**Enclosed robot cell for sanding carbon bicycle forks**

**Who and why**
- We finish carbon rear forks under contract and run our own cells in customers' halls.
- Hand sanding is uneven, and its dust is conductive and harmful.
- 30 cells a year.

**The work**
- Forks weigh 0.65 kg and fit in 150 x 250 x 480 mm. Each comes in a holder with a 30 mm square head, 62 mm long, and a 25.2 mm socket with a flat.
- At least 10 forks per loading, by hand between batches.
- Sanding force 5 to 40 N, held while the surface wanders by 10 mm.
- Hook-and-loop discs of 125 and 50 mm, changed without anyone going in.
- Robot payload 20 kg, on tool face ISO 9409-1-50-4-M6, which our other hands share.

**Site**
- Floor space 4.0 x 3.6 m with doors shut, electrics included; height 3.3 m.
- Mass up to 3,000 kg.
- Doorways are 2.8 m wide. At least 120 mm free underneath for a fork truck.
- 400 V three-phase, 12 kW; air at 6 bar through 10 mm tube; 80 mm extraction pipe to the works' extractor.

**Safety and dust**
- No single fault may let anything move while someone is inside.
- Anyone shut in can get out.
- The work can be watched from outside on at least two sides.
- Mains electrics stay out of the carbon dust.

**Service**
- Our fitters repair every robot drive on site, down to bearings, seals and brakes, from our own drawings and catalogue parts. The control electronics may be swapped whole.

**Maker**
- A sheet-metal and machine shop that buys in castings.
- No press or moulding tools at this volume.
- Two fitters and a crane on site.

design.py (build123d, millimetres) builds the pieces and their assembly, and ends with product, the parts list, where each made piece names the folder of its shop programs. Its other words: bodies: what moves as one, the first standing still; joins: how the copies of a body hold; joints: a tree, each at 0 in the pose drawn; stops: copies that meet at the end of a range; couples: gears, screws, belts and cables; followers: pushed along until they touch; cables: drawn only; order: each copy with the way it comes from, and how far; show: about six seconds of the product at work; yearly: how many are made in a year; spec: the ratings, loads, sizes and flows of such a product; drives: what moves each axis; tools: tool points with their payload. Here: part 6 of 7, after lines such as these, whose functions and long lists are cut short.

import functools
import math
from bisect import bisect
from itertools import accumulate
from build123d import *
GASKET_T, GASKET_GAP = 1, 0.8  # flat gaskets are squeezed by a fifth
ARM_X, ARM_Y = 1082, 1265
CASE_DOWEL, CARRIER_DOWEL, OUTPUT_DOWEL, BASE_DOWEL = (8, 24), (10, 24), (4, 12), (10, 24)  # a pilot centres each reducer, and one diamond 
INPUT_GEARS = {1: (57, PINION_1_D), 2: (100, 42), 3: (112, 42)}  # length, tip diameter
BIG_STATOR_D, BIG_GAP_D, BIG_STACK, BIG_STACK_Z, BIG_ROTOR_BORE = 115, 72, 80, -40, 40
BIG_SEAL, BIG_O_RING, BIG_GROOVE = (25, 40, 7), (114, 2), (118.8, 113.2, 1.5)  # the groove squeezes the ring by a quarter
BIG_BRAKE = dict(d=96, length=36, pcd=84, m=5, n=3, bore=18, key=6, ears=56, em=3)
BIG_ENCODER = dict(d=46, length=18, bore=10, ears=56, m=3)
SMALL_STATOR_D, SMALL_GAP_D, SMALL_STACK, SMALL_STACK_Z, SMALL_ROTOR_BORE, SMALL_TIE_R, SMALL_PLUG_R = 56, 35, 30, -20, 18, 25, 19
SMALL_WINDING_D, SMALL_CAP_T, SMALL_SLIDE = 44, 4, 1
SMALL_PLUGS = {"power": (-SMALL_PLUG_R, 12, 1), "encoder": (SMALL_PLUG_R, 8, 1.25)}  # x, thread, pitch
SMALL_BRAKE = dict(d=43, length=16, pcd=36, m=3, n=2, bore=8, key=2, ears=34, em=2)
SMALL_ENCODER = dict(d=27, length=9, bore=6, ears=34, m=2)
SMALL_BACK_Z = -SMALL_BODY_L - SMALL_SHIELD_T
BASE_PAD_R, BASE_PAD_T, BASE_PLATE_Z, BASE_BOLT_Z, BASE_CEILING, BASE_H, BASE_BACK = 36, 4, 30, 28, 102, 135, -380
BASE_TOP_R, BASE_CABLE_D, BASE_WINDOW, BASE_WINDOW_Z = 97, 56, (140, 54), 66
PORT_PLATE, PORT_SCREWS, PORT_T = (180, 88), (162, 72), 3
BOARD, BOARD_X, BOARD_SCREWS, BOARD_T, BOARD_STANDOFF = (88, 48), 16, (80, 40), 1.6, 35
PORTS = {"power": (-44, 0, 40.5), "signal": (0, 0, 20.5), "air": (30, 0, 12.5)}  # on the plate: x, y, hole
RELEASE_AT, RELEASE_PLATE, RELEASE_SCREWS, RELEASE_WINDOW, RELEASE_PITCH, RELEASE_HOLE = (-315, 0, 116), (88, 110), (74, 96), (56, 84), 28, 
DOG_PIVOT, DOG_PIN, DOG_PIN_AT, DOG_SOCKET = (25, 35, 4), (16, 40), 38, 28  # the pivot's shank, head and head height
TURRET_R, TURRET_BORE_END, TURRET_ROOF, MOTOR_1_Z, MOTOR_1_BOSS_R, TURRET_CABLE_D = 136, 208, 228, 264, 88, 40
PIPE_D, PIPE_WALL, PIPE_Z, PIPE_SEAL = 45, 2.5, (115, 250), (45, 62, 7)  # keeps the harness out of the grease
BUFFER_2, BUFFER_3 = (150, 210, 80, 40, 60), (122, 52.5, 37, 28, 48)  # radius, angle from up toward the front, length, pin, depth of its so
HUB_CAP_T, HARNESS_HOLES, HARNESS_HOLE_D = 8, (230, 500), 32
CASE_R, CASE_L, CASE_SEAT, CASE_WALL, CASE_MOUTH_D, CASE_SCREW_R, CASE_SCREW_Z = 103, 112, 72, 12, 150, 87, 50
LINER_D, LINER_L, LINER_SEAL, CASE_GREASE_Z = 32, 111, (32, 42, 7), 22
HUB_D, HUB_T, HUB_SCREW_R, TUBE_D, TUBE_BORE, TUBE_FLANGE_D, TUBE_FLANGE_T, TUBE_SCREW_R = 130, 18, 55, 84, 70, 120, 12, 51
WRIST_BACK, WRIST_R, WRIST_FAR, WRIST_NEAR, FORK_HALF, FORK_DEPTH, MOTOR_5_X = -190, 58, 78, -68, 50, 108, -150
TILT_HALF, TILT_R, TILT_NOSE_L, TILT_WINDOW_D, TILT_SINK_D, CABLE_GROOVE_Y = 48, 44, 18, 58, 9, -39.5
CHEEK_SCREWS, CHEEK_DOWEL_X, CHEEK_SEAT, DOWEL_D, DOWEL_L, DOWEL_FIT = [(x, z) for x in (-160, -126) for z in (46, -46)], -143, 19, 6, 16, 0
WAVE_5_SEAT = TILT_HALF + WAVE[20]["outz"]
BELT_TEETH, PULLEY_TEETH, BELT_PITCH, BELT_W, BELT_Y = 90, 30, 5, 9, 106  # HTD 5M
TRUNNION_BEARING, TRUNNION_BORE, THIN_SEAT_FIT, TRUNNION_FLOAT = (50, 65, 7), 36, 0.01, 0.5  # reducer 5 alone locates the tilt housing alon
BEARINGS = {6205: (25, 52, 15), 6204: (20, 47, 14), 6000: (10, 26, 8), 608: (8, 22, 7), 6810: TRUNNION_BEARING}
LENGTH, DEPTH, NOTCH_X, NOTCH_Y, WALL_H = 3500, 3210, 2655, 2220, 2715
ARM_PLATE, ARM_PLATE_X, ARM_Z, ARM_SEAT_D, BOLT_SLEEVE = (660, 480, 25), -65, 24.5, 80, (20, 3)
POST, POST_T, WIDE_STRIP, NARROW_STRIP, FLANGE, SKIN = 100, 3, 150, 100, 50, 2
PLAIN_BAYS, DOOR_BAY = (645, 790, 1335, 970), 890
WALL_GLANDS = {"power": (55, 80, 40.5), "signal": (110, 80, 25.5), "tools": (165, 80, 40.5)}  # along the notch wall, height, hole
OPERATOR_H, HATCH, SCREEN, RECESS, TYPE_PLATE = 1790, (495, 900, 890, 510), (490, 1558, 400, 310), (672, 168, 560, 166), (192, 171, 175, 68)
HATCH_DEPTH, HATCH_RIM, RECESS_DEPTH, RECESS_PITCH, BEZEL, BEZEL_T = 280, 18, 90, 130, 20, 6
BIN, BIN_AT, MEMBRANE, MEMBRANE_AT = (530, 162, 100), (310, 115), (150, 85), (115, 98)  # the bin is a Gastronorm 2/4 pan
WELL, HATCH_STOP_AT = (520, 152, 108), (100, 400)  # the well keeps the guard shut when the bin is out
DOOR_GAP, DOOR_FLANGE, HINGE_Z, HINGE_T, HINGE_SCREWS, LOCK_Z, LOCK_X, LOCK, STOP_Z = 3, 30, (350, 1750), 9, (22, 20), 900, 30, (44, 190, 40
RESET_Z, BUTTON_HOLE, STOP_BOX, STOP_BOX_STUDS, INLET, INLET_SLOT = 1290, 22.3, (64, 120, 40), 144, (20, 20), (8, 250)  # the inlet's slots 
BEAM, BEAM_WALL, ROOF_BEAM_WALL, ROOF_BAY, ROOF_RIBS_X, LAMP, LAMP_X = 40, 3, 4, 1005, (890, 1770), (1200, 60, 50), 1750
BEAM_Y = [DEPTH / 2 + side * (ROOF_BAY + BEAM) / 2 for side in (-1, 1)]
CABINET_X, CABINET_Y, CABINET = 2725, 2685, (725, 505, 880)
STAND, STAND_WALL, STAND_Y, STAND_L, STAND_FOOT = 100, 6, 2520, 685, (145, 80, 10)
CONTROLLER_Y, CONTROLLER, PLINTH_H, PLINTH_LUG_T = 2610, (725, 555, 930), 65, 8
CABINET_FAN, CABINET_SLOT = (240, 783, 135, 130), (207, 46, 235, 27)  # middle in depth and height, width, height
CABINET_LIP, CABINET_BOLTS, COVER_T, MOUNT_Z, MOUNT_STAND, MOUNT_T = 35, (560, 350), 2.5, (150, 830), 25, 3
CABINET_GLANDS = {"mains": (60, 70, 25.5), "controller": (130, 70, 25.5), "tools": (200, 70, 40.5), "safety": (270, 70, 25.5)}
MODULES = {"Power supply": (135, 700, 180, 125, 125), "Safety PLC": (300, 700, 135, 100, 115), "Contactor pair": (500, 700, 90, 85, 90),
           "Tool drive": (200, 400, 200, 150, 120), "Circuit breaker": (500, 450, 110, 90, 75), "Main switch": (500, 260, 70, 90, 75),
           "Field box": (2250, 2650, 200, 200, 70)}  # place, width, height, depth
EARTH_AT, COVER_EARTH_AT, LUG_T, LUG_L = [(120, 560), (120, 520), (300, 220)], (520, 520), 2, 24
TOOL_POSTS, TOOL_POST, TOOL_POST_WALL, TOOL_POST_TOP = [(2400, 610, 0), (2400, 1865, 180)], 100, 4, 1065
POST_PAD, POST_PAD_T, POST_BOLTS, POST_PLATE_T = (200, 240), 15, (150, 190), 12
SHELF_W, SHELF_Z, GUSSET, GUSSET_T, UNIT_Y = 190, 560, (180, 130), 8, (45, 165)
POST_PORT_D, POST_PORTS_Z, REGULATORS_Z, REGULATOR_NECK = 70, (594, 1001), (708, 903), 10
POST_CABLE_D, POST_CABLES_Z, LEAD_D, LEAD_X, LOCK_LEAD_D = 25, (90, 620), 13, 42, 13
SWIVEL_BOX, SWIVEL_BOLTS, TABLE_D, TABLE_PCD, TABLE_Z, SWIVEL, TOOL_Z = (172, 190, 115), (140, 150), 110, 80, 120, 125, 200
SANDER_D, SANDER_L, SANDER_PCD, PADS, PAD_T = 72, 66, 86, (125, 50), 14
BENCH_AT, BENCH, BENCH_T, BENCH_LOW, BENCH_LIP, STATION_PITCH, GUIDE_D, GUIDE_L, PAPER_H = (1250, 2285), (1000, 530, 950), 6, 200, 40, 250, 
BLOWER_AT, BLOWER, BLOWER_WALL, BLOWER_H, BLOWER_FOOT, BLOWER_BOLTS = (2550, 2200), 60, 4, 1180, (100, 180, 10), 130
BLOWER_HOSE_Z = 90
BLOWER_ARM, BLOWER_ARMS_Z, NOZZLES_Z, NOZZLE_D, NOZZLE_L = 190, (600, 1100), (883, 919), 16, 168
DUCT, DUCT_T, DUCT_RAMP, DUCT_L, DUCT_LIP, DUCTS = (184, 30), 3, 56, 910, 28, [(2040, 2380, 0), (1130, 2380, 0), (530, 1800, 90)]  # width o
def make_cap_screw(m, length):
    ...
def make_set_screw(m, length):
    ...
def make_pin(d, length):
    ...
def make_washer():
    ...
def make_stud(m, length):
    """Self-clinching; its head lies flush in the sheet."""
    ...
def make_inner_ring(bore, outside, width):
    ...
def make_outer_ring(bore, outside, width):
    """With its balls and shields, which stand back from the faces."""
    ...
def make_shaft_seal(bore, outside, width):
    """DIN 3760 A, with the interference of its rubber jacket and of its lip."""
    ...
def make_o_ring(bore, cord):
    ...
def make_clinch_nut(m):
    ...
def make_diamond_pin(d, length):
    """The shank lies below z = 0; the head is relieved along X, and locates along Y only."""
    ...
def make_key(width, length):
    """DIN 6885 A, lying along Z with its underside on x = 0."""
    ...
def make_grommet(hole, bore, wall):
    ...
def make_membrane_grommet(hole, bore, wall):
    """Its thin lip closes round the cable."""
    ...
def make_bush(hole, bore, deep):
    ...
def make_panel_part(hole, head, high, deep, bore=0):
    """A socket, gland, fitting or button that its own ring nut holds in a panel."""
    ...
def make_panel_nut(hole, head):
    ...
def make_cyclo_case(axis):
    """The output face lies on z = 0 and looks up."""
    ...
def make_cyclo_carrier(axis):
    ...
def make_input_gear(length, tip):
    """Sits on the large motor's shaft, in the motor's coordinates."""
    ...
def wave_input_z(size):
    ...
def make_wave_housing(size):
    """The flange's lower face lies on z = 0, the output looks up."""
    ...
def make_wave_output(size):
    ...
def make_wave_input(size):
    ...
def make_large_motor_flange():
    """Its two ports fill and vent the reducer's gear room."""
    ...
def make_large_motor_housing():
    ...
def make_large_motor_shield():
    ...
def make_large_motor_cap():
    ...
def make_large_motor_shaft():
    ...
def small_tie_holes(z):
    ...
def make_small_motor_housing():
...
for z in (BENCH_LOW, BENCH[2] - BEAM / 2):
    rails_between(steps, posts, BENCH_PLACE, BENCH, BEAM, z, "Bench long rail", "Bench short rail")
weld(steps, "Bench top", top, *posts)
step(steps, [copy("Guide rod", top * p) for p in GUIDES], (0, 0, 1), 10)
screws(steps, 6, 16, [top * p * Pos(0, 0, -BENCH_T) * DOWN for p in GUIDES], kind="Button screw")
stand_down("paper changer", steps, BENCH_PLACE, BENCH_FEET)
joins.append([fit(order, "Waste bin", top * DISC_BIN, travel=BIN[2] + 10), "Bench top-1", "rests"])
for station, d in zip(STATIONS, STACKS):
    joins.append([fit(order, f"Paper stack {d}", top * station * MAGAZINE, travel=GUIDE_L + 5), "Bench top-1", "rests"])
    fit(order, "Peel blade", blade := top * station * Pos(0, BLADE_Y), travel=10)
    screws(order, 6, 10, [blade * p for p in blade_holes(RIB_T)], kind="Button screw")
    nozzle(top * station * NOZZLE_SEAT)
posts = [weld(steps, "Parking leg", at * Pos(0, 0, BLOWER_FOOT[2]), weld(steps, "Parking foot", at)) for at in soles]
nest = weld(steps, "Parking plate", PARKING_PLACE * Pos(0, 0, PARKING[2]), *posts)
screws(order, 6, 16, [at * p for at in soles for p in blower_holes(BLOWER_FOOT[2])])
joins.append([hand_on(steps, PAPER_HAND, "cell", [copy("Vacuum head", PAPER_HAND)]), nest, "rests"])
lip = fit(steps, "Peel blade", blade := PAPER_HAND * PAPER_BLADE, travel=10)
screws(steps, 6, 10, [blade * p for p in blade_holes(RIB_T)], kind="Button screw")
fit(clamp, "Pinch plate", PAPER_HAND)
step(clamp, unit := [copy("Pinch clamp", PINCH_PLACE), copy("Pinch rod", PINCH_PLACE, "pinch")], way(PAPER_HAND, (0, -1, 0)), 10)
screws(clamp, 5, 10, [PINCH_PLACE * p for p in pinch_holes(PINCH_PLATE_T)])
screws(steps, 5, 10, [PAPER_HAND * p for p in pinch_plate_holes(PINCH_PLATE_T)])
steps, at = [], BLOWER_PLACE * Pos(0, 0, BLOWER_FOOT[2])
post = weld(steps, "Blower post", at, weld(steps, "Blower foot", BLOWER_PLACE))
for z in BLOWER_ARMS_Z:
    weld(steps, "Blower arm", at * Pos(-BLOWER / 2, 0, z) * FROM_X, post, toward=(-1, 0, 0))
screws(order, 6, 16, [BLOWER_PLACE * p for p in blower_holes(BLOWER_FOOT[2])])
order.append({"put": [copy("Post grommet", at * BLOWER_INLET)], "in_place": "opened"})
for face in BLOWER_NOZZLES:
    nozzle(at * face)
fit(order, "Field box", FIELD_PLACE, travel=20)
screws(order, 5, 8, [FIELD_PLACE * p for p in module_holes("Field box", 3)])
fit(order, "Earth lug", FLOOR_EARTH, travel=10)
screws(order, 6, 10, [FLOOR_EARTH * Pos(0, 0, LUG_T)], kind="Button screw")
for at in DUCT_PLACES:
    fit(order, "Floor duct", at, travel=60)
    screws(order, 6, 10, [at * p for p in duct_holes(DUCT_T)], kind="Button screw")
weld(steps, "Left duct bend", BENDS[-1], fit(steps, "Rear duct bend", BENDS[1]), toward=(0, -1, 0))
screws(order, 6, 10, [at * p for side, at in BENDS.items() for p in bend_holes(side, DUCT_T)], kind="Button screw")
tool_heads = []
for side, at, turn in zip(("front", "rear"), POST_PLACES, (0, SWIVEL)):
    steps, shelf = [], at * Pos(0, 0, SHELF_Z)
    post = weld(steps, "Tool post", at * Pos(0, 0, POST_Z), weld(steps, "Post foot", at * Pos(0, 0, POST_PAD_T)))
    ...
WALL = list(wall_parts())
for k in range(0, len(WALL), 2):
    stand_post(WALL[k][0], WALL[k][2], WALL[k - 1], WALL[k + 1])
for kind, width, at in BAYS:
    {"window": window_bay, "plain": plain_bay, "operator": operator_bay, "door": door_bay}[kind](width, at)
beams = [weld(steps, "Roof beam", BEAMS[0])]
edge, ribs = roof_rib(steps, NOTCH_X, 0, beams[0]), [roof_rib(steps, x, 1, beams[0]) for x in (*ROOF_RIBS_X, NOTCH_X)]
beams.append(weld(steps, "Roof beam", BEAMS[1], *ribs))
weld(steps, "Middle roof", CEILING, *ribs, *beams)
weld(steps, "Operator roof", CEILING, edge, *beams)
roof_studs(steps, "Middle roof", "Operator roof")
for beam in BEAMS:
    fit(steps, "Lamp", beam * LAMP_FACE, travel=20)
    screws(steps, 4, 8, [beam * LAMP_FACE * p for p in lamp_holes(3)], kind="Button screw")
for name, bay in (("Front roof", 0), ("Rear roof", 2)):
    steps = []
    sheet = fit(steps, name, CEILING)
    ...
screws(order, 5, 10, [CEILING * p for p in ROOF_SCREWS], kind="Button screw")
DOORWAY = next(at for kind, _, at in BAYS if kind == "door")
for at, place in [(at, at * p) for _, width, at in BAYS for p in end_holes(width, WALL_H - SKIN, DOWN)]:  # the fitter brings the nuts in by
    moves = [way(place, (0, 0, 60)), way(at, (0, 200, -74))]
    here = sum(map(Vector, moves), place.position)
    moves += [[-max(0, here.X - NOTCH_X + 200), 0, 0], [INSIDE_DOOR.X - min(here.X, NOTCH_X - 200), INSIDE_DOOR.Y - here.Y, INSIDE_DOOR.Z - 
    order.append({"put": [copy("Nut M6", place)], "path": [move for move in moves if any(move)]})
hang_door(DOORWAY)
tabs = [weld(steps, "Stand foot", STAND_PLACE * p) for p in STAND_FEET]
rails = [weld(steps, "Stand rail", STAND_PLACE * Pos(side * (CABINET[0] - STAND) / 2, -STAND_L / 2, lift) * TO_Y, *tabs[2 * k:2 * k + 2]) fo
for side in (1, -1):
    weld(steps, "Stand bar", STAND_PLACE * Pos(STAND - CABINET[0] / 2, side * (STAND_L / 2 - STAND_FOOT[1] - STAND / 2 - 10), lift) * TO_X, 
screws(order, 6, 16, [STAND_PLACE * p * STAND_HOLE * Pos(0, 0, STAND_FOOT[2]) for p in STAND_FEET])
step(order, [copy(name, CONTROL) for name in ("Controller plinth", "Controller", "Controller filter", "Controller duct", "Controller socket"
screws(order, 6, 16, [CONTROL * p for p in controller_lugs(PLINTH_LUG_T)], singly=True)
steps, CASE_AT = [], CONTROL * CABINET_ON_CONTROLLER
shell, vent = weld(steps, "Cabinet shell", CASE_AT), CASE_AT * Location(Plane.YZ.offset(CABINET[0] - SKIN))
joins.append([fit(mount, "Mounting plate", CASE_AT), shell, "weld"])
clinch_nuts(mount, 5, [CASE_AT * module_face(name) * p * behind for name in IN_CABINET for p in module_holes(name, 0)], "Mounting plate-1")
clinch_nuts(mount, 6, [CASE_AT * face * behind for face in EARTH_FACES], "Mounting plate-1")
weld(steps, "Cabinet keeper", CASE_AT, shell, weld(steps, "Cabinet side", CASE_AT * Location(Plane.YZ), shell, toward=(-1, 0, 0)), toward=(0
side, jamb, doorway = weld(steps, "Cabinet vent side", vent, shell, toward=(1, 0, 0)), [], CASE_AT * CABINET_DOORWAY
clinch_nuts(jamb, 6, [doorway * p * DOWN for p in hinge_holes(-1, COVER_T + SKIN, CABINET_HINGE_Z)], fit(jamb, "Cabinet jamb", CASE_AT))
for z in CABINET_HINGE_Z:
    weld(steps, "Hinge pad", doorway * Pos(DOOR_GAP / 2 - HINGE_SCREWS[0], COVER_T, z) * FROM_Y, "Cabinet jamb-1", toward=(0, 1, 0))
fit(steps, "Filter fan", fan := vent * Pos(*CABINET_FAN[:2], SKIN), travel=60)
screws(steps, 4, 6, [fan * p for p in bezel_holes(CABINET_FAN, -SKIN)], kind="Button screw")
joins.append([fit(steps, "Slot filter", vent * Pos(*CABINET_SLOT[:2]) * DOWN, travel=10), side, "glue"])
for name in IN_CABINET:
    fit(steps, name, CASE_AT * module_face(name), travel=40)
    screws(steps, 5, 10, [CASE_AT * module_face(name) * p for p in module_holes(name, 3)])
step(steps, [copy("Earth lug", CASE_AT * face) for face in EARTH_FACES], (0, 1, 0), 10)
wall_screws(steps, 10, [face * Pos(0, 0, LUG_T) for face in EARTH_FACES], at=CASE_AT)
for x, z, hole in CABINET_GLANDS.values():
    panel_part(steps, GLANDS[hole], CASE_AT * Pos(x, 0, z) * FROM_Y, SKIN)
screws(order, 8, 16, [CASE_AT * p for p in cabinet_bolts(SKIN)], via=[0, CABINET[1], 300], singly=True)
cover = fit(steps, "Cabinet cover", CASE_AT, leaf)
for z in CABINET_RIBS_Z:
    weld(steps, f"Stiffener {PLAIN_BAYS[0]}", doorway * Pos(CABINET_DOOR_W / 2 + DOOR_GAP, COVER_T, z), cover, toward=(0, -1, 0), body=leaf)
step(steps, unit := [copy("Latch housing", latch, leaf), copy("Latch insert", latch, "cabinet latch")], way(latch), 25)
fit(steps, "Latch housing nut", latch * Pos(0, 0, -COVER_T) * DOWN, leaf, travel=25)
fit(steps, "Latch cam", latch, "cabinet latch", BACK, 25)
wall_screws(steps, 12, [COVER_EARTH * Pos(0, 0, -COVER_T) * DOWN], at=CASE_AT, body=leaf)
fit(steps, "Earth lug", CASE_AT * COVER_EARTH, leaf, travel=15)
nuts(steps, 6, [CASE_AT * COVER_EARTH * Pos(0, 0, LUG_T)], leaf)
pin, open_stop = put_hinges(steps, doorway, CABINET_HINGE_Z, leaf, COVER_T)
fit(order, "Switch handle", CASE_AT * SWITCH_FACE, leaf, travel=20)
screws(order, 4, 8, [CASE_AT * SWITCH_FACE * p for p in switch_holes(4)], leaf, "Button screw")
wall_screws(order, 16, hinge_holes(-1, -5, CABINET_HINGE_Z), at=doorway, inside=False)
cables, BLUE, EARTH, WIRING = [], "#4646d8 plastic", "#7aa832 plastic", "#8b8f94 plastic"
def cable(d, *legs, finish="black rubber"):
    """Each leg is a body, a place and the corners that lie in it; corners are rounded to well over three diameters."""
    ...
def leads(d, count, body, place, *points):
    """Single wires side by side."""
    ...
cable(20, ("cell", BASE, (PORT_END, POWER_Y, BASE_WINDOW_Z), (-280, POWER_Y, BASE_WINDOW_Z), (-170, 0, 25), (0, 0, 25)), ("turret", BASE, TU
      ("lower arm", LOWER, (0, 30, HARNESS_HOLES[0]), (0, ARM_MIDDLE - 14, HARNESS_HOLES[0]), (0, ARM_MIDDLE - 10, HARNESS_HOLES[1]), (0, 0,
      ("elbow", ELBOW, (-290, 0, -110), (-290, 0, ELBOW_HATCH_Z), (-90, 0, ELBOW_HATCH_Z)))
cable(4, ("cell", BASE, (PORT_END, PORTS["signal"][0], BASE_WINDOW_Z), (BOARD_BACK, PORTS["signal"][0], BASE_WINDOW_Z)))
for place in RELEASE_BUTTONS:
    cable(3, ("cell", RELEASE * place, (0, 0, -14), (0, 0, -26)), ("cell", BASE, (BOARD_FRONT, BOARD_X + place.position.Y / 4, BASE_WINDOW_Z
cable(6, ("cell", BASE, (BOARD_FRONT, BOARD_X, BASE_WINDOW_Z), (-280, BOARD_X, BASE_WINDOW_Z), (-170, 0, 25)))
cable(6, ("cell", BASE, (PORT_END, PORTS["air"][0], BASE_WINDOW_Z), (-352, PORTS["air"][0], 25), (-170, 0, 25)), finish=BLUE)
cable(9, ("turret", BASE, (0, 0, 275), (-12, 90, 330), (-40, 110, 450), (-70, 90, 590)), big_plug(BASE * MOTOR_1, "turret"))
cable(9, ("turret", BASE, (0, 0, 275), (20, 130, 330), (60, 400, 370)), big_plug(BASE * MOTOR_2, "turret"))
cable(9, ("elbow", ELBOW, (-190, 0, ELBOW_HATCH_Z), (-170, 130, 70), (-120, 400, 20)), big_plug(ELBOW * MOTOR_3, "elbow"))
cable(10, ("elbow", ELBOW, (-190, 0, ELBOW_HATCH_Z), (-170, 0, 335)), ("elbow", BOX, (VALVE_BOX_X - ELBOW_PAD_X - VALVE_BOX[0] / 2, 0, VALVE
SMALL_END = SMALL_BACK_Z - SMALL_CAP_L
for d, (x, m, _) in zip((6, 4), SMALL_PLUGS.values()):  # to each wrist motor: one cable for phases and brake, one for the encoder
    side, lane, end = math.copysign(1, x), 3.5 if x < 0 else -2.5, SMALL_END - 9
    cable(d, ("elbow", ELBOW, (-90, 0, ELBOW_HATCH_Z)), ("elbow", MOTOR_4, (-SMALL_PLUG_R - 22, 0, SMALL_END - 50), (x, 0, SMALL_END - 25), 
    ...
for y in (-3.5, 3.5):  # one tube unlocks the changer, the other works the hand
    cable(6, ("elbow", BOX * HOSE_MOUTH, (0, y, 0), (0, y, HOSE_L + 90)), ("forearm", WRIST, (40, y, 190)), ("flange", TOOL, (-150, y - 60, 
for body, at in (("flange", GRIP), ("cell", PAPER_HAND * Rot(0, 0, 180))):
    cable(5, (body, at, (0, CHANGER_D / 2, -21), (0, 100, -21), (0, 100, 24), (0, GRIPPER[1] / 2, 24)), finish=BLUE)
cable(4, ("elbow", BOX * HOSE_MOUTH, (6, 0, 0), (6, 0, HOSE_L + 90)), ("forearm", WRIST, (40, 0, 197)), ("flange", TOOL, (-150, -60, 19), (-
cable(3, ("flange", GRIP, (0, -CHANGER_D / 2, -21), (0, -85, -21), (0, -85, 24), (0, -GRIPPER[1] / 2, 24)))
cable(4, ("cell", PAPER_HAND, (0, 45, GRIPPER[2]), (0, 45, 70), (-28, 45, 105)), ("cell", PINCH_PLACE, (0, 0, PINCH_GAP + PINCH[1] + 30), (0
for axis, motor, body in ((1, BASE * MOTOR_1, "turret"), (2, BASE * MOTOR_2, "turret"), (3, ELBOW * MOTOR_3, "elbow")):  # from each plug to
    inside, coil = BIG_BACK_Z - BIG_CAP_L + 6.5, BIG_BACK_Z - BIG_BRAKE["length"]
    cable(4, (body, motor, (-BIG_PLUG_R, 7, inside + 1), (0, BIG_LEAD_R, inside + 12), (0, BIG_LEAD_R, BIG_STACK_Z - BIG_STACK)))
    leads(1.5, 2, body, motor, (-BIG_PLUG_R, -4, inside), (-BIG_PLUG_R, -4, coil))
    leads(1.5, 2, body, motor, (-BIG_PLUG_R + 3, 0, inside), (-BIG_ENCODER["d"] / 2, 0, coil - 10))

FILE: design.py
for motor, body in ((MOTOR_4, "elbow"), (WRIST * MOTOR_5, "forearm"), (TILT * MOTOR_6, "tilt")):
    inside, coil = SMALL_END + SMALL_CAP_T, SMALL_BACK_Z - SMALL_BRAKE["length"]
    leads(1.2, 3, body, motor, (-SMALL_PLUG_R - 4, 0, inside), (-24.5, 0, coil - 4), (-24.5, 0, SMALL_BACK_Z + 11), (-21.5, 0, SMALL_STACK_Z - SMALL_STACK - 6))
    leads(1, 2, body, motor, (-SMALL_PLUG_R, -2, inside), (-17, -9, coil))
    leads(1, 2, body, motor, (SMALL_PLUG_R, 0, inside), (SMALL_ENCODER["d"] / 2, 0, coil - 5))

# from the cabinets into the cell
GLAND_Y = {name: NOTCH_Y + POST + x for name, (x, _, _) in WALL_GLANDS.items()}
GLAND_Z, CONTROL_Z, (FIELD_X, FIELD_Y) = WALL_GLANDS["power"][1], STAND_FOOT[2] + STAND, MODULES["Field box"][:2]
for name, d, lane, x in (("power", 22, -8, 2800), ("signal", 12, 20, 2870)):
    y, port = GLAND_Y[name], ARM_Y + PORTS[name][0]
    cable(d, ("cell", FLOOR, (x, CONTROLLER_Y, CONTROL_Z + 560), (x, y, CONTROL_Z + 560), (x, y, GLAND_Z), (NOTCH_X - 50, y, GLAND_Z), (2520, DUCTS[0][1] + lane, d / 2 + 1), (DUCTS[2][0] - lane, DUCTS[0][1] + lane, d / 2 + 1),
              (DUCTS[2][0] - lane, DUCTS[2][1] - DUCT_L / 2 - 10, d / 2 + 1), (DUCTS[2][0] - lane, port, ARM_Z + BASE_WINDOW_Z), (ARM_X + BASE_BACK - GASKET_GAP - PORT_T - 40, port, ARM_Z + BASE_WINDOW_Z)))
air_x, air_y, air_z = DUCTS[2][0] - 42, ARM_Y + PORTS["air"][0], ARM_Z + BASE_WINDOW_Z - PORTS["air"][1]
cable(8, ("cell", FLOOR, (FIELD_X + 100, FIELD_Y - 70, 15), (2540, FIELD_Y - 70, 5), (2540, DUCTS[0][1] + 42, 5), (air_x, DUCTS[0][1] + 42, 5), (air_x, DUCTS[2][1] - DUCT_L / 2 - 10, 5),
          (air_x, air_y, air_z), (ARM_X + BASE_BACK - GASKET_GAP - PORT_T - 14, air_y, air_z)), finish=BLUE)


def terminal(name, side, x=0, out=0):
    """A point on the upper (+1) or lower (-1) row of a cabinet unit's terminals, in the cabinet."""
    at_x, at_z, _, high, deep = MODULES[name]
    return at_x + x, SKIN + MOUNT_STAND + deep - 12 + out, at_z + side * 0.38 * high


def link(d, a, b, out=200):
    cable(d, ("cell", CASE_AT, a, (a[0], out, a[2]), (b[0], out, b[2]), b), finish=WIRING)


MAINS, FEED, CONDUIT, SAFETY = ((x, z) for x, z, _ in CABINET_GLANDS.values())
SWITCH_IN = terminal("Main switch", -1)
cable(14, ("cell", FLOOR, (NOTCH_X + 14, DEPTH, 8), (NOTCH_X + 14, 2900, 8), (NOTCH_X + 30, 2580, 400), (NOTCH_X + 30, 2530, 950)),
      ("cell", CASE_AT, (MAINS[0], -130, MAINS[1]), (MAINS[0], 330, MAINS[1]), (SWITCH_IN[0], 330, MAINS[1]), (SWITCH_IN[0], 200, SWITCH_IN[2]), SWITCH_IN))
link(12, terminal("Main switch", 1), terminal("Circuit breaker", -1))
link(12, terminal("Circuit breaker", 1, -20), terminal("Power supply", 1), out=260)
link(11, terminal("Power supply", -1, -20), terminal("Contactor pair", 1), out=225)
link(11, terminal("Contactor pair", -1, 20), terminal("Tool drive", 1, -40), out=185)
link(4, terminal("Power supply", -1, 20), terminal("Safety PLC", -1, -30))
link(4, terminal("Safety PLC", -1, 30), terminal("Contactor pair", -1, -20))
link(4, terminal("Safety PLC", -1, -10), terminal("Tool drive", 1, 40))
LUG_END = (LUG_L, 0, 3.5), (LUG_L + 70, 0, 3.5)
cable(5, ("cell", CASE_AT * EARTH_FACES[0], *LUG_END, (LUG_L + 70, 0, 190)), ("cell", CASE_AT, terminal("Power supply", -1, out=77), terminal("Power supply", -1)), finish=EARTH)
cable(5, ("cell", CASE_AT * EARTH_FACES[1], *LUG_END, (LUG_L + 70, 0, 300), (420, 160, 360)), ("cabinet door", CASE_AT * COVER_EARTH, (LUG_L + 70, 0, 90), *LUG_END[::-1]), finish=EARTH)
cable(5, ("cell", CASE_AT * EARTH_FACES[2], *LUG_END), ("cell", CASE_AT, (EARTH_AT[2][0] + LUG_L + 70, 120, MAINS[1] + 30), (MAINS[0], 120, MAINS[1] + 8), (MAINS[0], 10, MAINS[1] + 4)), finish=EARTH)
cable(4, ("cell", CASE_AT, terminal("Safety PLC", 1), terminal("Safety PLC", 1, out=110), (CABINET[0] - 50, *CABINET_FAN[:2])), finish=WIRING)
for d, (x, z), start in ((14, FEED, terminal("Circuit breaker", 1, 20)), (12, SAFETY, terminal("Safety PLC", -1, 50))):  # the controller's feed; its stop channels and fieldbus
    cable(d, ("cell", CASE_AT, start, (start[0], 290, start[2]), (x, 290, z), (x, -170, z), (x, -170, -100), (x, CONTROLLER_Y - CABINET_Y, -100)))
for d, aside, start in ((16, -6, terminal("Tool drive", -1)), (11, 8.5, terminal("Safety PLC", -1, 10))):  # the tool cable and the control cable share their glands
    x, y = CONDUIT[0] + aside, GLAND_Y["tools"] - aside
    cable(d, ("cell", CASE_AT, start, (start[0], 260, start[2]), (x, 260, CONDUIT[1]), (x, y - CABINET_Y, CONDUIT[1])),
          ("cell", FLOOR, (CABINET_X + x, y, GLAND_Z), (2560 - aside, y, GLAND_Z), (2450 - aside, FIELD_Y - 2 * aside, 30), (FIELD_X + 100, FIELD_Y - 2 * aside, 30)))
cable(5, ("cell", FLOOR_EARTH, LUG_END[0], (50, 0, 3.5), (80, 0, 15)), finish=EARTH)


def from_field(d, x, *corners_after, more=(), finish="black rubber"):
    """From the field box, over the floor duct."""
    cable(d, ("cell", FLOOR, (FIELD_X + x, FIELD_Y - 100, 35), (FIELD_X + x, 2500, DUCT[1] + 14), (FIELD_X + x, 2320, DUCT[1] + 14), (FIELD_X + x, 2240, d / 2 + 1), *corners_after), *more, finish=finish)


for k, (at, level) in enumerate((at, level) for at in POST_PLACES for level in (0, 1)):
    x, low, lane = 10 * level - 5, POST_CABLES_Z[0], -80 + 12 * k
    rise = [(0, 0, TOOL_POST_TOP - 100), (0, 0, TOOL_POST_TOP + POST_PLATE_T)] if level == 0 else [(0, 0, POST_CABLES_Z[1]), (0, UNIT_Y[1] - SWIVEL_BOX[1] / 2, POST_CABLES_Z[1])]
    from_field(9, lane, (FIELD_X + lane, (at * Pos(0, 280)).position.Y, 6), more=[("cell", at, (x, 280, 6), (x, 130, low), (x, 0, low), *rise)])
    side, z, through = way(at, (1, 0, 0))[0], REGULATORS_Z[1 - level], low + 14 * level - 7
    neck, lane = side * (TOOL_POST / 2 - REGULATOR_NECK), 8 * k - 12
    from_field(4, lane - 8, (FIELD_X + lane - 8, 2200, 3), (FIELD_X - 42 - 5 * k, 2120, 3), (FIELD_X - 42 - 5 * k, (at * Pos(0, 300)).position.Y, 3),
               more=[("cell", at, (0, 300, 3), (0, 130, through), (0, 20 - 45 * level, through), (0, 20 - 45 * level, z - 5), (neck - side * 20, 0, z - 5), (neck, 0, z - 5))], finish=BLUE)
    out = [(8, 0, TOOL_POST_TOP - 60), (8, 0, TOOL_POST_TOP + POST_PLATE_T)] if level == 0 else [(7, 10, POST_CABLES_Z[1]), (7, UNIT_Y[1] - SWIVEL_BOX[1] / 2, POST_CABLES_Z[1])]
    cable(4, ("cell", at, (neck, 0, z + 5), (neck - side * 25, 0, z + 5), *out), finish=BLUE)
for swivel, slide, turned in tool_heads:
    cable(6, (swivel, turned, (LEAD_X, 0, TABLE_Z), (LEAD_X, 0, TABLE_Z + 24), (90, 10, TABLE_Z + 30)), (slide, turned, (90, 130, TOOL_Z), (SANDER_D / 2, 130, TOOL_Z)))
    cable(6, (swivel, turned, (-LEAD_X, 0, TABLE_Z), (-LEAD_X, 0, TABLE_Z + 24), (-95, -15, TABLE_Z + 30), (-95, -49, TOOL_Z), (-48, -49, TOOL_Z)), finish=BLUE)
OPERATOR, LOCK_STRIP = next(at for kind, _, at in BAYS if kind == "operator"), DOORWAY * Pos(DOOR_BAY, 0)
from_field(8, 40, (FIELD_X + 40, 2040, 5), (3150, 2040, 5), more=[("cell", OPERATOR, (700, 330, 5), (700, 330, SCREEN[1]), (SCREEN[0], 160, SCREEN[1]), (SCREEN[0], 55, SCREEN[1]))])
from_field(10, 55, (FIELD_X + 55, 2060, 6), (3150, 2060, 6), more=[("cell", OPERATOR, (RECESS[0] + 1.5 * RECESS_PITCH, 230, RECESS[1]), (RECESS[0] + 1.5 * RECESS_PITCH, RECESS_DEPTH + 18, RECESS[1]))], finish=BLUE)
for k, z in enumerate(NOZZLES_Z):
    y, low, x = 8 * k - 4, BLOWER_FOOT[2] + BLOWER_HOSE_Z, 5 + 10 * k
    from_field(6, 70 + 10 * k, (FIELD_X + 70 + 10 * k, BLOWER_AT[1] + y, 4), more=[("cell", BLOWER_PLACE, (-150, y, 4), (-90, y, low), (x, y, low), (x, 0, z), (7 - BLOWER / 2, 0, z))], finish=BLUE)
for k, (x, z, ends) in enumerate(((72, LOCK_Z, [(LOCK_X, 30, LOCK_Z), (LOCK_X, 0, LOCK_Z)]), (NARROW_STRIP / 2, STOP_Z, [(NARROW_STRIP / 2, 47, STOP_Z)]))):  # under the roof, off the way in; the lock's passes beside its escape plunger
    over, y, high = NOTCH_X - 70 - 40 * k, FIELD_Y + 30 + 60 * k, WALL_H - BEAM - 35
    cable(6, ("cell", FLOOR, (FIELD_X + 100, y, 30), (over, y, 30), (over, y, high)), ("cell", LOCK_STRIP, (x - 20, over, high), (x - 20, 1000, high), (x, 75, high), (x, 75, z), *ends))
cable(6, ("cell", LOCK_STRIP, (NARROW_STRIP / 2, 75, RESET_Z + 40), (NARROW_STRIP / 2, 75, RESET_Z), (NARROW_STRIP / 2, 14, RESET_Z)))
stop_y, stop_z = SKIN + HATCH_STOP_AT[0], HATCH[1] - HATCH[3] / 2 + HATCH_STOP_AT[1]
from_field(6, 28, (FIELD_X + 28, 2020, 4), (3120, 2020, 4), more=[("cell", OPERATOR, (12, 330, 4), (12, 330, stop_z), (12, stop_y + 11, stop_z))])
STOP_STRIP = next(at for kind, _, at in WALL if kind == "Narrow strip")
from_field(6, -95, (FIELD_X - 95, 300, 4), more=[("cell", STOP_STRIP, (NARROW_STRIP / 2, 28, 4), (NARROW_STRIP / 2, 28, STOP_Z - STOP_BOX[1] / 2))])
for k, y in enumerate(BEAM_Y):
    x, z = NOTCH_X - 90, WALL_H - BEAM - 25
    cable(6, ("cell", FLOOR, (FIELD_X + 100, FIELD_Y + 50 + 20 * k, 30), (x, FIELD_Y + 50 + 20 * k, 30), (x, FIELD_Y + 50 + 20 * k, z), (x, y, z), (LAMP_X + LAMP[0] / 2, y, z)))

for k, station in enumerate(STATIONS):  # up behind the bench, forward along its end, then along its front
    x, y, top, rear, end = station.position.X, NOZZLE_SEAT.position.Y, BENCH[2] + BENCH_T, BENCH[1] / 2 + 30 + 8 * k, BENCH[0] / 2 - 10 - 8 * (3 - k)
    lane = y + 50 - 8 * k
    cable(6, ("cell", FLOOR, (FIELD_X - 100, BENCH_AT[1] + rear, 15), (FIELD_X - 200, BENCH_AT[1] + rear, 4)),
          ("cell", BENCH_PLACE, (end, rear, 4), (end, rear, top + 4), (end, lane, top + 4), (x + 75, lane, top + 4), (x + 35, y, top + 45), (x, y, top + 45), (x, y, top + 1)), finish=BLUE)

SANDING = [((-19.2, 11.7, -23.4, -97.7, -31.4, 53.2), -6, 1.3), ((-23.9, 14, -25.4, -95.5, -36.1, 51), 3, 0.6), ((-20.3, 25.8, -35.4, -91.7, -32.3, 46.8), 3, 1.1),
           ((-9.7, 8.9, -21, -107.7, -22.2, 63), -6, 0.7), ((-9.7, 8, -15.2, -79.7, -21.8, 214.6), -6, 0.8), ((-23.9, 13.1, -19.3, -83.6, -36.1, 218), 3, 0.7),
           ((-20.3, 25.5, -33.3, -86.8, -32.3, 221.5), 3, 1.1), ((-9.7, 8, -15.2, -79.7, -21.8, 214.6), -6, 0.6), ((0,) * 6, 0, 1.2)]
show = [{"move": {**{f"axis {axis}": angle for axis, angle in enumerate(angles, 1)}, "front upper slide": slide, "front upper spindle": 720 * k, "rear upper swivel": -60 * (1 < k < 7)}, "seconds": seconds}
        for k, (angles, slide, seconds) in enumerate(SANDING, 1)]


def placed(name, piece):
    return [place * piece for place in places[name]]


if __name__ == "__main__":
    assembly = Compound(children=[
        *placed("Turret", make_turret()),  # Turret
        *placed("Centre pipe", make_centre_pipe()),  # Centre pipe
        *placed("Base", make_base()),  # Base
        *placed("Large motor flange", make_large_motor_flange()),  # Large motor flange
        *placed("Large motor housing", make_large_motor_housing()),  # Large motor housing
        *placed("Large motor shaft", make_large_motor_shaft()),  # Large motor shaft
        *placed("Large motor shield", make_large_motor_shield()),  # Large motor shield
        *placed("Large motor cap", make_large_motor_cap()),  # Large motor cap
        *placed("Connector plate", make_connector_plate()),  # Connector plate
        *placed("Brake board", make_brake_board()),  # Brake board
        *placed("Striker", make_striker()),  # Striker
        *placed("Stop dog", make_stop_dog()),  # Stop dog
        *placed("Connector gasket", make_connector_gasket()),  # Connector gasket
        *placed("Release gasket", make_release_gasket()),  # Release gasket
        *placed("Release plate", make_release_plate()),  # Release plate
        *placed("Elbow gasket", make_elbow_gasket()),  # Elbow gasket
        *placed("Wrist gasket", make_wrist_gasket()),  # Wrist gasket
        *placed("Pinch plate", make_pinch_plate()),  # Pinch plate
        *placed("Lower arm", make_lower_arm()),  # Lower arm
        *placed("Elbow housing", make_elbow_housing()),  # Elbow housing
        *placed("Shoulder cap", make_shoulder_cap()),  # Shoulder cap
        *placed("Elbow cap", make_elbow_cap()),  # Elbow cap
        *placed("Gear case", make_gear_case()),  # Gear case
        *placed("Roll wheel", make_roll_wheel()),  # Roll wheel
        *placed("Small motor housing", make_small_motor_housing()),  # Small motor housing
        *placed("Small motor shaft", make_small_motor_shaft()),  # Small motor shaft
        *placed("Small motor shield", make_small_motor_shield()),  # Small motor shield
        *placed("Small motor cap", make_small_motor_cap()),  # Small motor cap
        *placed("Roll pinion", make_roll_pinion()),  # Roll pinion
        *placed("Forearm hub", make_forearm_hub()),  # Forearm hub
        *placed("Cable liner", make_cable_liner()),  # Cable liner
        *placed("Forearm tube", make_forearm_tube()),  # Forearm tube
        *placed("Wrist cheek", make_wrist_cheek()),  # Wrist cheek
        *placed("Tilt housing", make_tilt_housing()),  # Tilt housing
        *placed("Drive hub", make_drive_hub()),  # Drive hub
        *placed("Tool flange", make_tool_flange()),  # Tool flange
        *placed("Wrist housing", make_wrist_housing()),  # Wrist housing
        *placed("Trunnion", make_trunnion()),  # Trunnion
        *placed("Belt cover", make_belt_cover()),  # Belt cover
        *placed("Side cover", make_side_cover()),  # Side cover
        *placed("Elbow cover", make_elbow_cover()),  # Elbow cover
        *placed("Riser", make_riser()),  # Riser
        *placed("Gripper adapter", make_gripper_adapter()),  # Gripper adapter
        *placed("Finger", make_finger()),  # Finger
        *placed("Front rail", make_rail("Front rail")),  # Front rail
        *placed("Left rail", make_rail("Left rail")),  # Left rail
        *placed("Middle rail", make_rail("Middle rail")),  # Middle rail
        *placed("Main split rail", make_rail("Main split rail")),  # Main split rail
        *placed("Rear rail", make_rail("Rear rail")),  # Rear rail
        *placed("Bolt sleeve", make_bolt_sleeve()),  # Bolt sleeve
        *placed("Joist", make_joist()),  # Joist
        *placed("Leg", make_leg()),  # Leg
        *placed("Foot plate", make_foot_plate()),  # Foot plate
        *placed("Front floor", make_floor("Front floor")),  # Front floor
        *placed("Middle floor", make_floor("Middle floor")),  # Middle floor
        *placed("Rear floor", make_floor("Rear floor")),  # Rear floor
        *placed("Front end rail", make_rail("Front end rail")),  # Front end rail
        *placed("End split rail", make_rail("End split rail")),  # End split rail
        *placed("Operator rail", make_rail("Operator rail")),  # Operator rail
        *placed("Rear end rail", make_rail("Rear end rail")),  # Rear end rail
        *placed("End joist", make_end_joist()),  # End joist
        *placed("Operator floor", make_floor("Operator floor")),  # Operator floor
        *placed("Notch floor", make_floor("Notch floor")),  # Notch floor
        *placed("Arm plate", make_arm_plate()),  # Arm plate
        *placed("Post pad", make_post_pad()),  # Post pad
        *placed("Foot tab", make_foot_tab()),  # Foot tab
        *placed("Tank leg", make_tank_leg()),  # Tank leg
        *placed("Tank shell", make_tank_shell()),  # Tank shell
        *placed("Tank end", make_tank_end()),  # Tank end
        *placed("Tank outlet", make_tank_outlet()),  # Tank outlet
        *placed("Rack post", make_rack_post()),  # Rack post
        *placed("Rack side rail", make_rack_side_rail()),  # Rack side rail
        *placed("Peg bar", make_peg_bar()),  # Peg bar
        *placed("Rack cross rail", make_rack_cross_rail()),  # Rack cross rail
        *placed("Peg", make_peg()),  # Peg
        *placed("Bench leg", make_bench_leg()),  # Bench leg
        *placed("Bench long rail", make_bench_long_rail()),  # Bench long rail
        *placed("Bench short rail", make_bench_short_rail()),  # Bench short rail
        *placed("Bench top", make_bench_top()),  # Bench top
        *placed("Guide rod", make_guide_rod()),  # Guide rod
        *placed("Peel blade", make_peel_blade()),  # Peel blade
        *placed("Parking foot", make_parking_foot()),  # Parking foot
        *placed("Parking leg", make_parking_leg()),  # Parking leg
        *placed("Parking plate", make_parking_plate()),  # Parking plate
        *placed("Blower foot", make_blower_foot()),  # Blower foot
        *placed("Blower post", make_blower_post()),  # Blower post
        *placed("Blower arm", make_blower_arm()),  # Blower arm
        *placed("Floor duct", make_floor_duct()),  # Floor duct
        *placed("Rear duct bend", make_duct_bend(1)),  # Rear duct bend
        *placed("Left duct bend", make_duct_bend(-1)),  # Left duct bend
        *placed("Post foot", make_post_foot()),  # Post foot
        *placed("Tool post", make_tool_post()),  # Tool post
        *placed("Post top", make_post_top()),  # Post top
        *placed("Post shelf", make_post_shelf()),  # Post shelf
        *placed("Post gusset", make_post_gusset()),  # Post gusset
        *placed("Tool bracket", make_tool_bracket()),  # Tool bracket
        *placed("Corner post", make_corner_post()),  # Corner post
        *placed("Wide strip", make_strip(WIDE_STRIP)),  # Wide strip
        *placed("Narrow strip", make_narrow_strip()),  # Narrow strip
        *placed("Inner post", make_inner_post()),  # Inner post
        *placed("Hinge post", make_hinge_post()),  # Hinge post
        *placed("Lock strip", make_lock_strip()),  # Lock strip
        *placed("Short panel 900", make_short_panel(900)),  # Short panel 900
        *placed("Stiffener 900", make_stiffener(900)),  # Stiffener 900
        *placed("Pane 900", make_pane(900)),  # Pane 900
        *placed("Frame upright", make_frame_upright()),  # Frame upright
        *placed("Frame bar 900", make_frame_bar(900)),  # Frame bar 900
        *placed("Short panel 970", make_short_panel(970)),  # Short panel 970
        *placed("Stiffener 970", make_stiffener(970)),  # Stiffener 970
        *placed("Pane 970", make_pane(970)),  # Pane 970
        *placed("Frame bar 970", make_frame_bar(970)),  # Frame bar 970
        *placed("Short panel 1180", make_short_panel(1180)),  # Short panel 1180
        *placed("Stiffener 1180", make_stiffener(1180)),  # Stiffener 1180
        *placed("Pane 1180", make_pane(1180)),  # Pane 1180
        *placed("Frame bar 1180", make_frame_bar(1180)),  # Frame bar 1180
        *placed("Operator panel", make_operator_panel()),  # Operator panel
        *placed("Hatch liner", make_hatch_liner()),  # Hatch liner
        *placed("Hatch side", make_hatch_side()),  # Hatch side
        *placed("Hatch port side", make_hatch_port_side()),  # Hatch port side
        *placed("Recess liner", make_recess_liner()),  # Recess liner
        *placed("Hatch frame", make_hatch_frame()),  # Hatch frame
        *placed("Type plate", make_type_plate()),  # Type plate
        *placed("Operator header", make_operator_header()),  # Operator header
        *placed("Short panel 645", make_short_panel(645)),  # Short panel 645
        *placed("Stiffener 645", make_stiffener(645)),  # Stiffener 645
        *placed("Tall panel 645", make_tall_panel(645)),  # Tall panel 645
        *placed("Short panel 790", make_short_panel(790)),  # Short panel 790
        *placed("Stiffener 790", make_stiffener(790)),  # Stiffener 790
        *placed("Tall panel 790", make_tall_panel(790)),  # Tall panel 790
        *placed("Short panel 1335", make_short_panel(1335)),  # Short panel 1335
        *placed("Stiffener 1335", make_stiffener(1335)),  # Stiffener 1335
        *placed("Tall panel 1335", make_tall_panel(1335)),  # Tall panel 1335
        *placed("Tall panel 970", make_tall_panel(970)),  # Tall panel 970
        *placed("Door header", make_door_header()),  # Door header

        *placed("Roof beam", make_roof_beam()),  # Roof beam
        *placed("Roof rib", make_roof_rib()),  # Roof rib
        *placed("Front roof", make_roof("Front roof")),  # Front roof
        *placed("Middle roof", make_roof("Middle roof")),  # Middle roof
        *placed("Rear roof", make_roof("Rear roof")),  # Rear roof
        *placed("Operator roof", make_roof("Operator roof")),  # Operator roof
        *placed("Door", make_door()),  # Door
        *placed("Stand foot", make_stand_foot()),  # Stand foot
        *placed("Stand rail", make_stand_rail()),  # Stand rail
        *placed("Stand bar", make_stand_bar()),  # Stand bar
        *placed("Cabinet shell", make_cabinet_shell()),  # Cabinet shell
        *placed("Mounting plate", make_mounting_plate()),  # Mounting plate
        *placed("Cabinet side", make_cabinet_side()),  # Cabinet side
        *placed("Cabinet vent side", make_cabinet_vent_side()),  # Cabinet vent side
        *placed("Cabinet cover", make_cabinet_cover()),  # Cabinet cover
        *placed("Strip tie", make_strip_tie()),  # Strip tie
        *placed("Bin well", make_bin_well()),  # Bin well
        *placed("Cabinet jamb", make_cabinet_jamb()),  # Cabinet jamb
        *placed("Cabinet keeper", make_cabinet_keeper()),  # Cabinet keeper
        *placed("Hinge pad", make_hinge_pad()),  # Hinge pad
        *placed("Reference leg", make_reference_leg()),  # Reference leg
        *placed("Reference plate", make_reference_plate()),  # Reference plate
        *placed("Reference pin", make_reference_pin()),  # Reference pin
        *placed("Reducer 1 case", make_cyclo_case(1)),  # Reducer 1 case
        *placed("Reducer 1 carrier", make_cyclo_carrier(1)),  # Reducer 1 carrier
        *placed("Grease plug", make_set_screw(8, 8)),  # Grease plug
        *placed("Pipe seal", make_shaft_seal(*PIPE_SEAL)),  # Pipe seal
        *placed("Large stator", make_stator(BIG_STATOR_D, BIG_GAP_D, BIG_STACK, 100, 12)),  # Large stator
        *placed("Large rotor", make_rotor(BIG_GAP_D, BIG_ROTOR_BORE, BIG_STACK)),  # Large rotor
        *placed("Bearing 6205 inner ring", make_inner_ring(*BEARINGS[6205])),  # Bearing 6205 inner ring
        *placed("Bearing 6205 outer ring", make_outer_ring(*BEARINGS[6205])),  # Bearing 6205 outer ring
        *placed("Bearing 6204 inner ring", make_inner_ring(*BEARINGS[6204])),  # Bearing 6204 inner ring
        *placed("Bearing 6204 outer ring", make_outer_ring(*BEARINGS[6204])),  # Bearing 6204 outer ring
        *placed("Tie screw M5x140", make_cap_screw(5, 140)),  # Tie screw M5x140
        *placed("Key 6x16", make_key(6, 16)),  # Key 6x16
        *placed("Large brake body", make_brake_body(BIG_BRAKE)),  # Large brake body
        *placed("Large brake rotor", make_brake_rotor(BIG_BRAKE)),  # Large brake rotor
        *placed("Large encoder case", make_encoder_case(BIG_ENCODER)),  # Large encoder case
        *placed("Large encoder hub", make_encoder_hub(BIG_ENCODER)),  # Large encoder hub
        *placed("Large motor plug", make_motor_plug(20, 6.5)),  # Large motor plug
        *placed("Motor seal", make_shaft_seal(*BIG_SEAL)),  # Motor seal
        *placed("Key 6x30", make_key(6, 30)),  # Key 6x30
        *placed("Reducer 1 input gear", make_input_gear(*INPUT_GEARS[1])),  # Reducer 1 input gear
        *placed("Motor O-ring", make_o_ring(*BIG_O_RING)),  # Motor O-ring
        *placed("Base power port", make_panel_part(40.5, 46, 40, 14)),  # Base power port
        *placed("Base power port nut", make_panel_nut(40.5, 50)),  # Base power port nut
        *placed("Base signal port", make_panel_part(20.5, 25, 40, 14)),  # Base signal port
        *placed("Base signal port nut", make_panel_nut(20.5, 28)),  # Base signal port nut
        *placed("Base air port", make_panel_part(12.5, 17, 14, 14)),  # Base air port
        *placed("Base air port nut", make_panel_nut(12.5, 20)),  # Base air port nut
        *placed("Release button", make_guarded_button(RELEASE_HOLE, 20, 14)),  # Release button
        *placed("Release button nut", make_panel_nut(RELEASE_HOLE, 20)),  # Release button nut
        *placed("Board standoff", make_standoff(BOARD_STANDOFF)),  # Board standoff
        *placed("Reducer 2 case", make_cyclo_case(2)),  # Reducer 2 case
        *placed("Reducer 2 carrier", make_cyclo_carrier(2)),  # Reducer 2 carrier
        *placed("Reducer 2 input gear", make_input_gear(*INPUT_GEARS[2])),  # Reducer 2 input gear
        *placed("Shoulder buffer", make_buffer(*BUFFER_2[2:])),  # Shoulder buffer
        *placed("Reducer 3 case", make_cyclo_case(3)),  # Reducer 3 case
        *placed("Reducer 3 carrier", make_cyclo_carrier(3)),  # Reducer 3 carrier
        *placed("Reducer 3 input gear", make_input_gear(*INPUT_GEARS[3])),  # Reducer 3 input gear
        *placed("Elbow buffer", make_buffer(*BUFFER_3[2:])),  # Elbow buffer
        *placed("Harness bush", make_bush(HARNESS_HOLE_D, 26, 14)),  # Harness bush
        *placed("Reducer 4 housing", make_wave_housing(32)),  # Reducer 4 housing
        *placed("Reducer 4 output", make_wave_output(32)),  # Reducer 4 output
        *placed("Reducer 4 input shaft", make_wave_input(32)),  # Reducer 4 input shaft
        *placed("Small stator", make_stator(SMALL_STATOR_D, SMALL_GAP_D, SMALL_STACK, SMALL_WINDING_D, 6, small_tie_holes(-SMALL_STACK))),  # Small stator
        *placed("Small rotor", make_rotor(SMALL_GAP_D, SMALL_ROTOR_BORE, SMALL_STACK)),  # Small rotor
        *placed("Bearing 6000 inner ring", make_inner_ring(*BEARINGS[6000])),  # Bearing 6000 inner ring
        *placed("Bearing 6000 outer ring", make_outer_ring(*BEARINGS[6000])),  # Bearing 6000 outer ring
        *placed("Bearing 608 inner ring", make_inner_ring(*BEARINGS[608])),  # Bearing 608 inner ring
        *placed("Bearing 608 outer ring", make_outer_ring(*BEARINGS[608])),  # Bearing 608 outer ring
        *placed("Key 2x8", make_key(2, 8)),  # Key 2x8
        *placed("Small brake body", make_brake_body(SMALL_BRAKE)),  # Small brake body
        *placed("Small brake rotor", make_brake_rotor(SMALL_BRAKE)),  # Small brake rotor
        *placed("Small encoder case", make_encoder_case(SMALL_ENCODER)),  # Small encoder case
        *placed("Small encoder hub", make_encoder_hub(SMALL_ENCODER)),  # Small encoder hub
        *placed("Tie screw M3x95", make_cap_screw(3, 95)),  # Tie screw M3x95
        *placed("Small motor plug", make_motor_plug(SMALL_PLUGS["power"][1], SMALL_CAP_T)),  # Small motor plug
        *placed("Small encoder plug", make_motor_plug(SMALL_PLUGS["encoder"][1], SMALL_CAP_T)),  # Small encoder plug
        *placed("Key 3x14", make_key(3, 14)),  # Key 3x14
        *placed("Forearm seal", make_shaft_seal(HUB_D, CASE_MOUTH_D, 10)),  # Forearm seal
        *placed("Reducer 5 housing", make_wave_housing(20)),  # Reducer 5 housing
        *placed("Reducer 5 output", make_wave_output(20)),  # Reducer 5 output
        *placed("Reducer 5 input shaft", make_wave_input(20)),  # Reducer 5 input shaft
        *placed("Reducer 6 housing", make_wave_housing(20)),  # Reducer 6 housing
        *placed("Reducer 6 output", make_wave_output(20)),  # Reducer 6 output
        *placed("Reducer 6 input shaft", make_wave_input(20)),  # Reducer 6 input shaft
        *placed("Dowel", make_pin(DOWEL_D, DOWEL_L)),  # Dowel
        *placed("Liner seal", make_shaft_seal(*LINER_SEAL)),  # Liner seal
        *placed("Base seal", make_base_seal()),  # Base seal
        *placed("Dog pivot", make_dog_pivot()),  # Dog pivot
        *placed("Washer M10", make_washer()),  # Washer M10
        *placed("Pipe bush", make_bush(TURRET_CABLE_D, 20, 14)),  # Pipe bush
        *placed("Trunnion bush", make_bush(TRUNNION_BORE, 28, 5 - WRIST_NEAR - TILT_HALF + TRUNNION_BEARING[2])),  # Trunnion bush
        *placed("Pinch clamp", make_pinch_body()),  # Pinch clamp
        *placed("Pinch rod", make_pinch_rod()),  # Pinch rod
        *placed("Dowel 4x12", make_pin(*OUTPUT_DOWEL)),  # Dowel 4x12
        *placed("Dowel 10x24", make_pin(*BASE_DOWEL)),  # Dowel 10x24
        *placed("Diamond pin 4x12", make_diamond_pin(*OUTPUT_DOWEL)),  # Diamond pin 4x12
        *placed("Diamond pin 8x24", make_diamond_pin(*CASE_DOWEL)),  # Diamond pin 8x24
        *placed("Diamond pin 10x24", make_diamond_pin(*CARRIER_DOWEL)),  # Diamond pin 10x24
        *placed("Dowel 16x40", make_pin(*DOG_PIN)),  # Dowel 16x40
        *placed("Bearing 6810 inner ring", make_inner_ring(*BEARINGS[6810])),  # Bearing 6810 inner ring
        *placed("Bearing 6810 outer ring", make_outer_ring(*BEARINGS[6810])),  # Bearing 6810 outer ring
        *placed("Motor pulley", make_pulley(10, 11, 6)),  # Motor pulley
        *placed("Reducer pulley", make_pulley(21, BELT_Y - WAVE_5_SEAT + wave_input_z(20), 6)),  # Reducer pulley
        *placed("Timing belt", make_belt()),  # Timing belt
        *placed("Harness grommet", make_membrane_grommet(HARNESS_HOLE_D, 20, 3)),  # Harness grommet
        *placed("Valve box", make_valve_box()),  # Valve box
        *placed("Dress hose", make_dress_hose()),  # Dress hose
        *placed("Changer master", make_changer_master()),  # Changer master
        *placed("Gripper body", make_gripper_body()),  # Gripper body
        *placed("Gripper jaw", make_gripper_jaw()),  # Gripper jaw
        *placed("Changer plate", make_changer_plate()),  # Changer plate
        *placed("Fork", make_fork()),  # Fork
        *placed("Paper stack 125", make_disc(125, PAPER_H)),  # Paper stack 125
        *placed("Nozzle base", make_nozzle_base()),  # Nozzle base
        *placed("Nozzle hose", make_nozzle_hose()),  # Nozzle hose
        *placed("Nozzle tip", make_nozzle_tip()),  # Nozzle tip
        *placed("Paper stack 50", make_disc(50, PAPER_H)),  # Paper stack 50
        *placed("Vacuum head", make_vacuum_head()),  # Vacuum head
        *placed("Post grommet", make_grommet(POST_CABLE_D, 20, TOOL_POST_WALL)),  # Post grommet
        *placed("Field box", make_module("Field box")),  # Field box
        *placed("Earth lug", make_earth_lug()),  # Earth lug
        *placed("Swivel box", make_swivel_box()),  # Swivel box
        *placed("Swivel table", make_swivel_table()),  # Swivel table
        *placed("Contact flange", make_contact_body()),  # Contact flange
        *placed("Contact plate", make_contact_plate()),  # Contact plate
        *placed("Sander", make_sander_body()),  # Sander
        *placed("Sander spindle", make_sander_spindle()),  # Sander spindle
        *placed("Pad 125", make_pad(125)),  # Pad 125
        *placed("Disc 125", make_disc(125, 1)),  # Disc 125
        *placed("Pad 50", make_pad(50)),  # Pad 50
        *placed("Disc 50", make_disc(50, 1)),  # Disc 50
        *placed("Regulator", make_regulator()),  # Regulator
        *placed("Clinch nut M6", make_clinch_nut(6)),  # Clinch nut M6
        *placed("Gasket 900", make_gasket(900)),  # Gasket 900
        *placed("Gasket 970", make_gasket(970)),  # Gasket 970
        *placed("Gasket 1180", make_gasket(1180)),  # Gasket 1180
        *placed("Cable membrane", make_flat(*MEMBRANE, 2, 14)),  # Cable membrane
        *placed("Air fitting", make_panel_part(16.5, 24, 18, 18, 10)),  # Air fitting
        *placed("Air fitting nut", make_panel_nut(16.5, 24)),  # Air fitting nut
        *placed("Screen", make_bezel_unit(SCREEN, 55)),  # Screen
        *placed("Waste bin", make_waste_bin()),  # Waste bin
        *placed("Gland M40", make_panel_part(40.5, 52, 30, 12, 30)),  # Gland M40
        *placed("Gland M40 nut", make_panel_nut(40.5, 52)),  # Gland M40 nut
        *placed("Gland M25", make_panel_part(25.5, 37, 30, 12, 15)),  # Gland M25
        *placed("Gland M25 nut", make_panel_nut(25.5, 37)),  # Gland M25 nut
        *placed("Roof stud", make_stud(6, 12)),  # Roof stud
        *placed("Lamp", make_lamp()),  # Lamp
        *placed("Guard lock", make_guard_lock()),  # Guard lock
        *placed("Stop button", make_stop_button()),  # Stop button
        *placed("Stop button nut", make_panel_nut(BUTTON_HOLE, 32)),  # Stop button nut
        *placed("Door handle", make_door_handle()),  # Door handle
        *placed("Hinge fixed leaf", make_hinge_leaf(-1)),  # Hinge fixed leaf
        *placed("Hinge moving leaf", make_hinge_leaf(1)),  # Hinge moving leaf
        *placed("Controller plinth", make_controller_plinth()),  # Controller plinth
        *placed("Controller", make_controller()),  # Controller
        *placed("Controller filter", make_controller_filter()),  # Controller filter
        *placed("Controller duct", make_controller_duct()),  # Controller duct
        *placed("Controller socket", make_controller_socket()),  # Controller socket
        *placed("Clinch nut M5", make_clinch_nut(5)),  # Clinch nut M5
        *placed("Filter fan", make_bezel_unit(CABINET_FAN, 50, 8)),  # Filter fan
        *placed("Slot filter", make_flat(CABINET_SLOT[2] + 30, CABINET_SLOT[3] + 30, 6, 4)),  # Slot filter
        *placed("Power supply", make_module("Power supply")),  # Power supply
        *placed("Safety PLC", make_module("Safety PLC")),  # Safety PLC
        *placed("Contactor pair", make_module("Contactor pair")),  # Contactor pair
        *placed("Tool drive", make_module("Tool drive")),  # Tool drive
        *placed("Circuit breaker", make_module("Circuit breaker")),  # Circuit breaker
        *placed("Main switch", make_main_switch()),  # Main switch
        *placed("Switch handle", make_switch_handle()),  # Switch handle
        *placed("Latch housing", make_latch_housing()),  # Latch housing
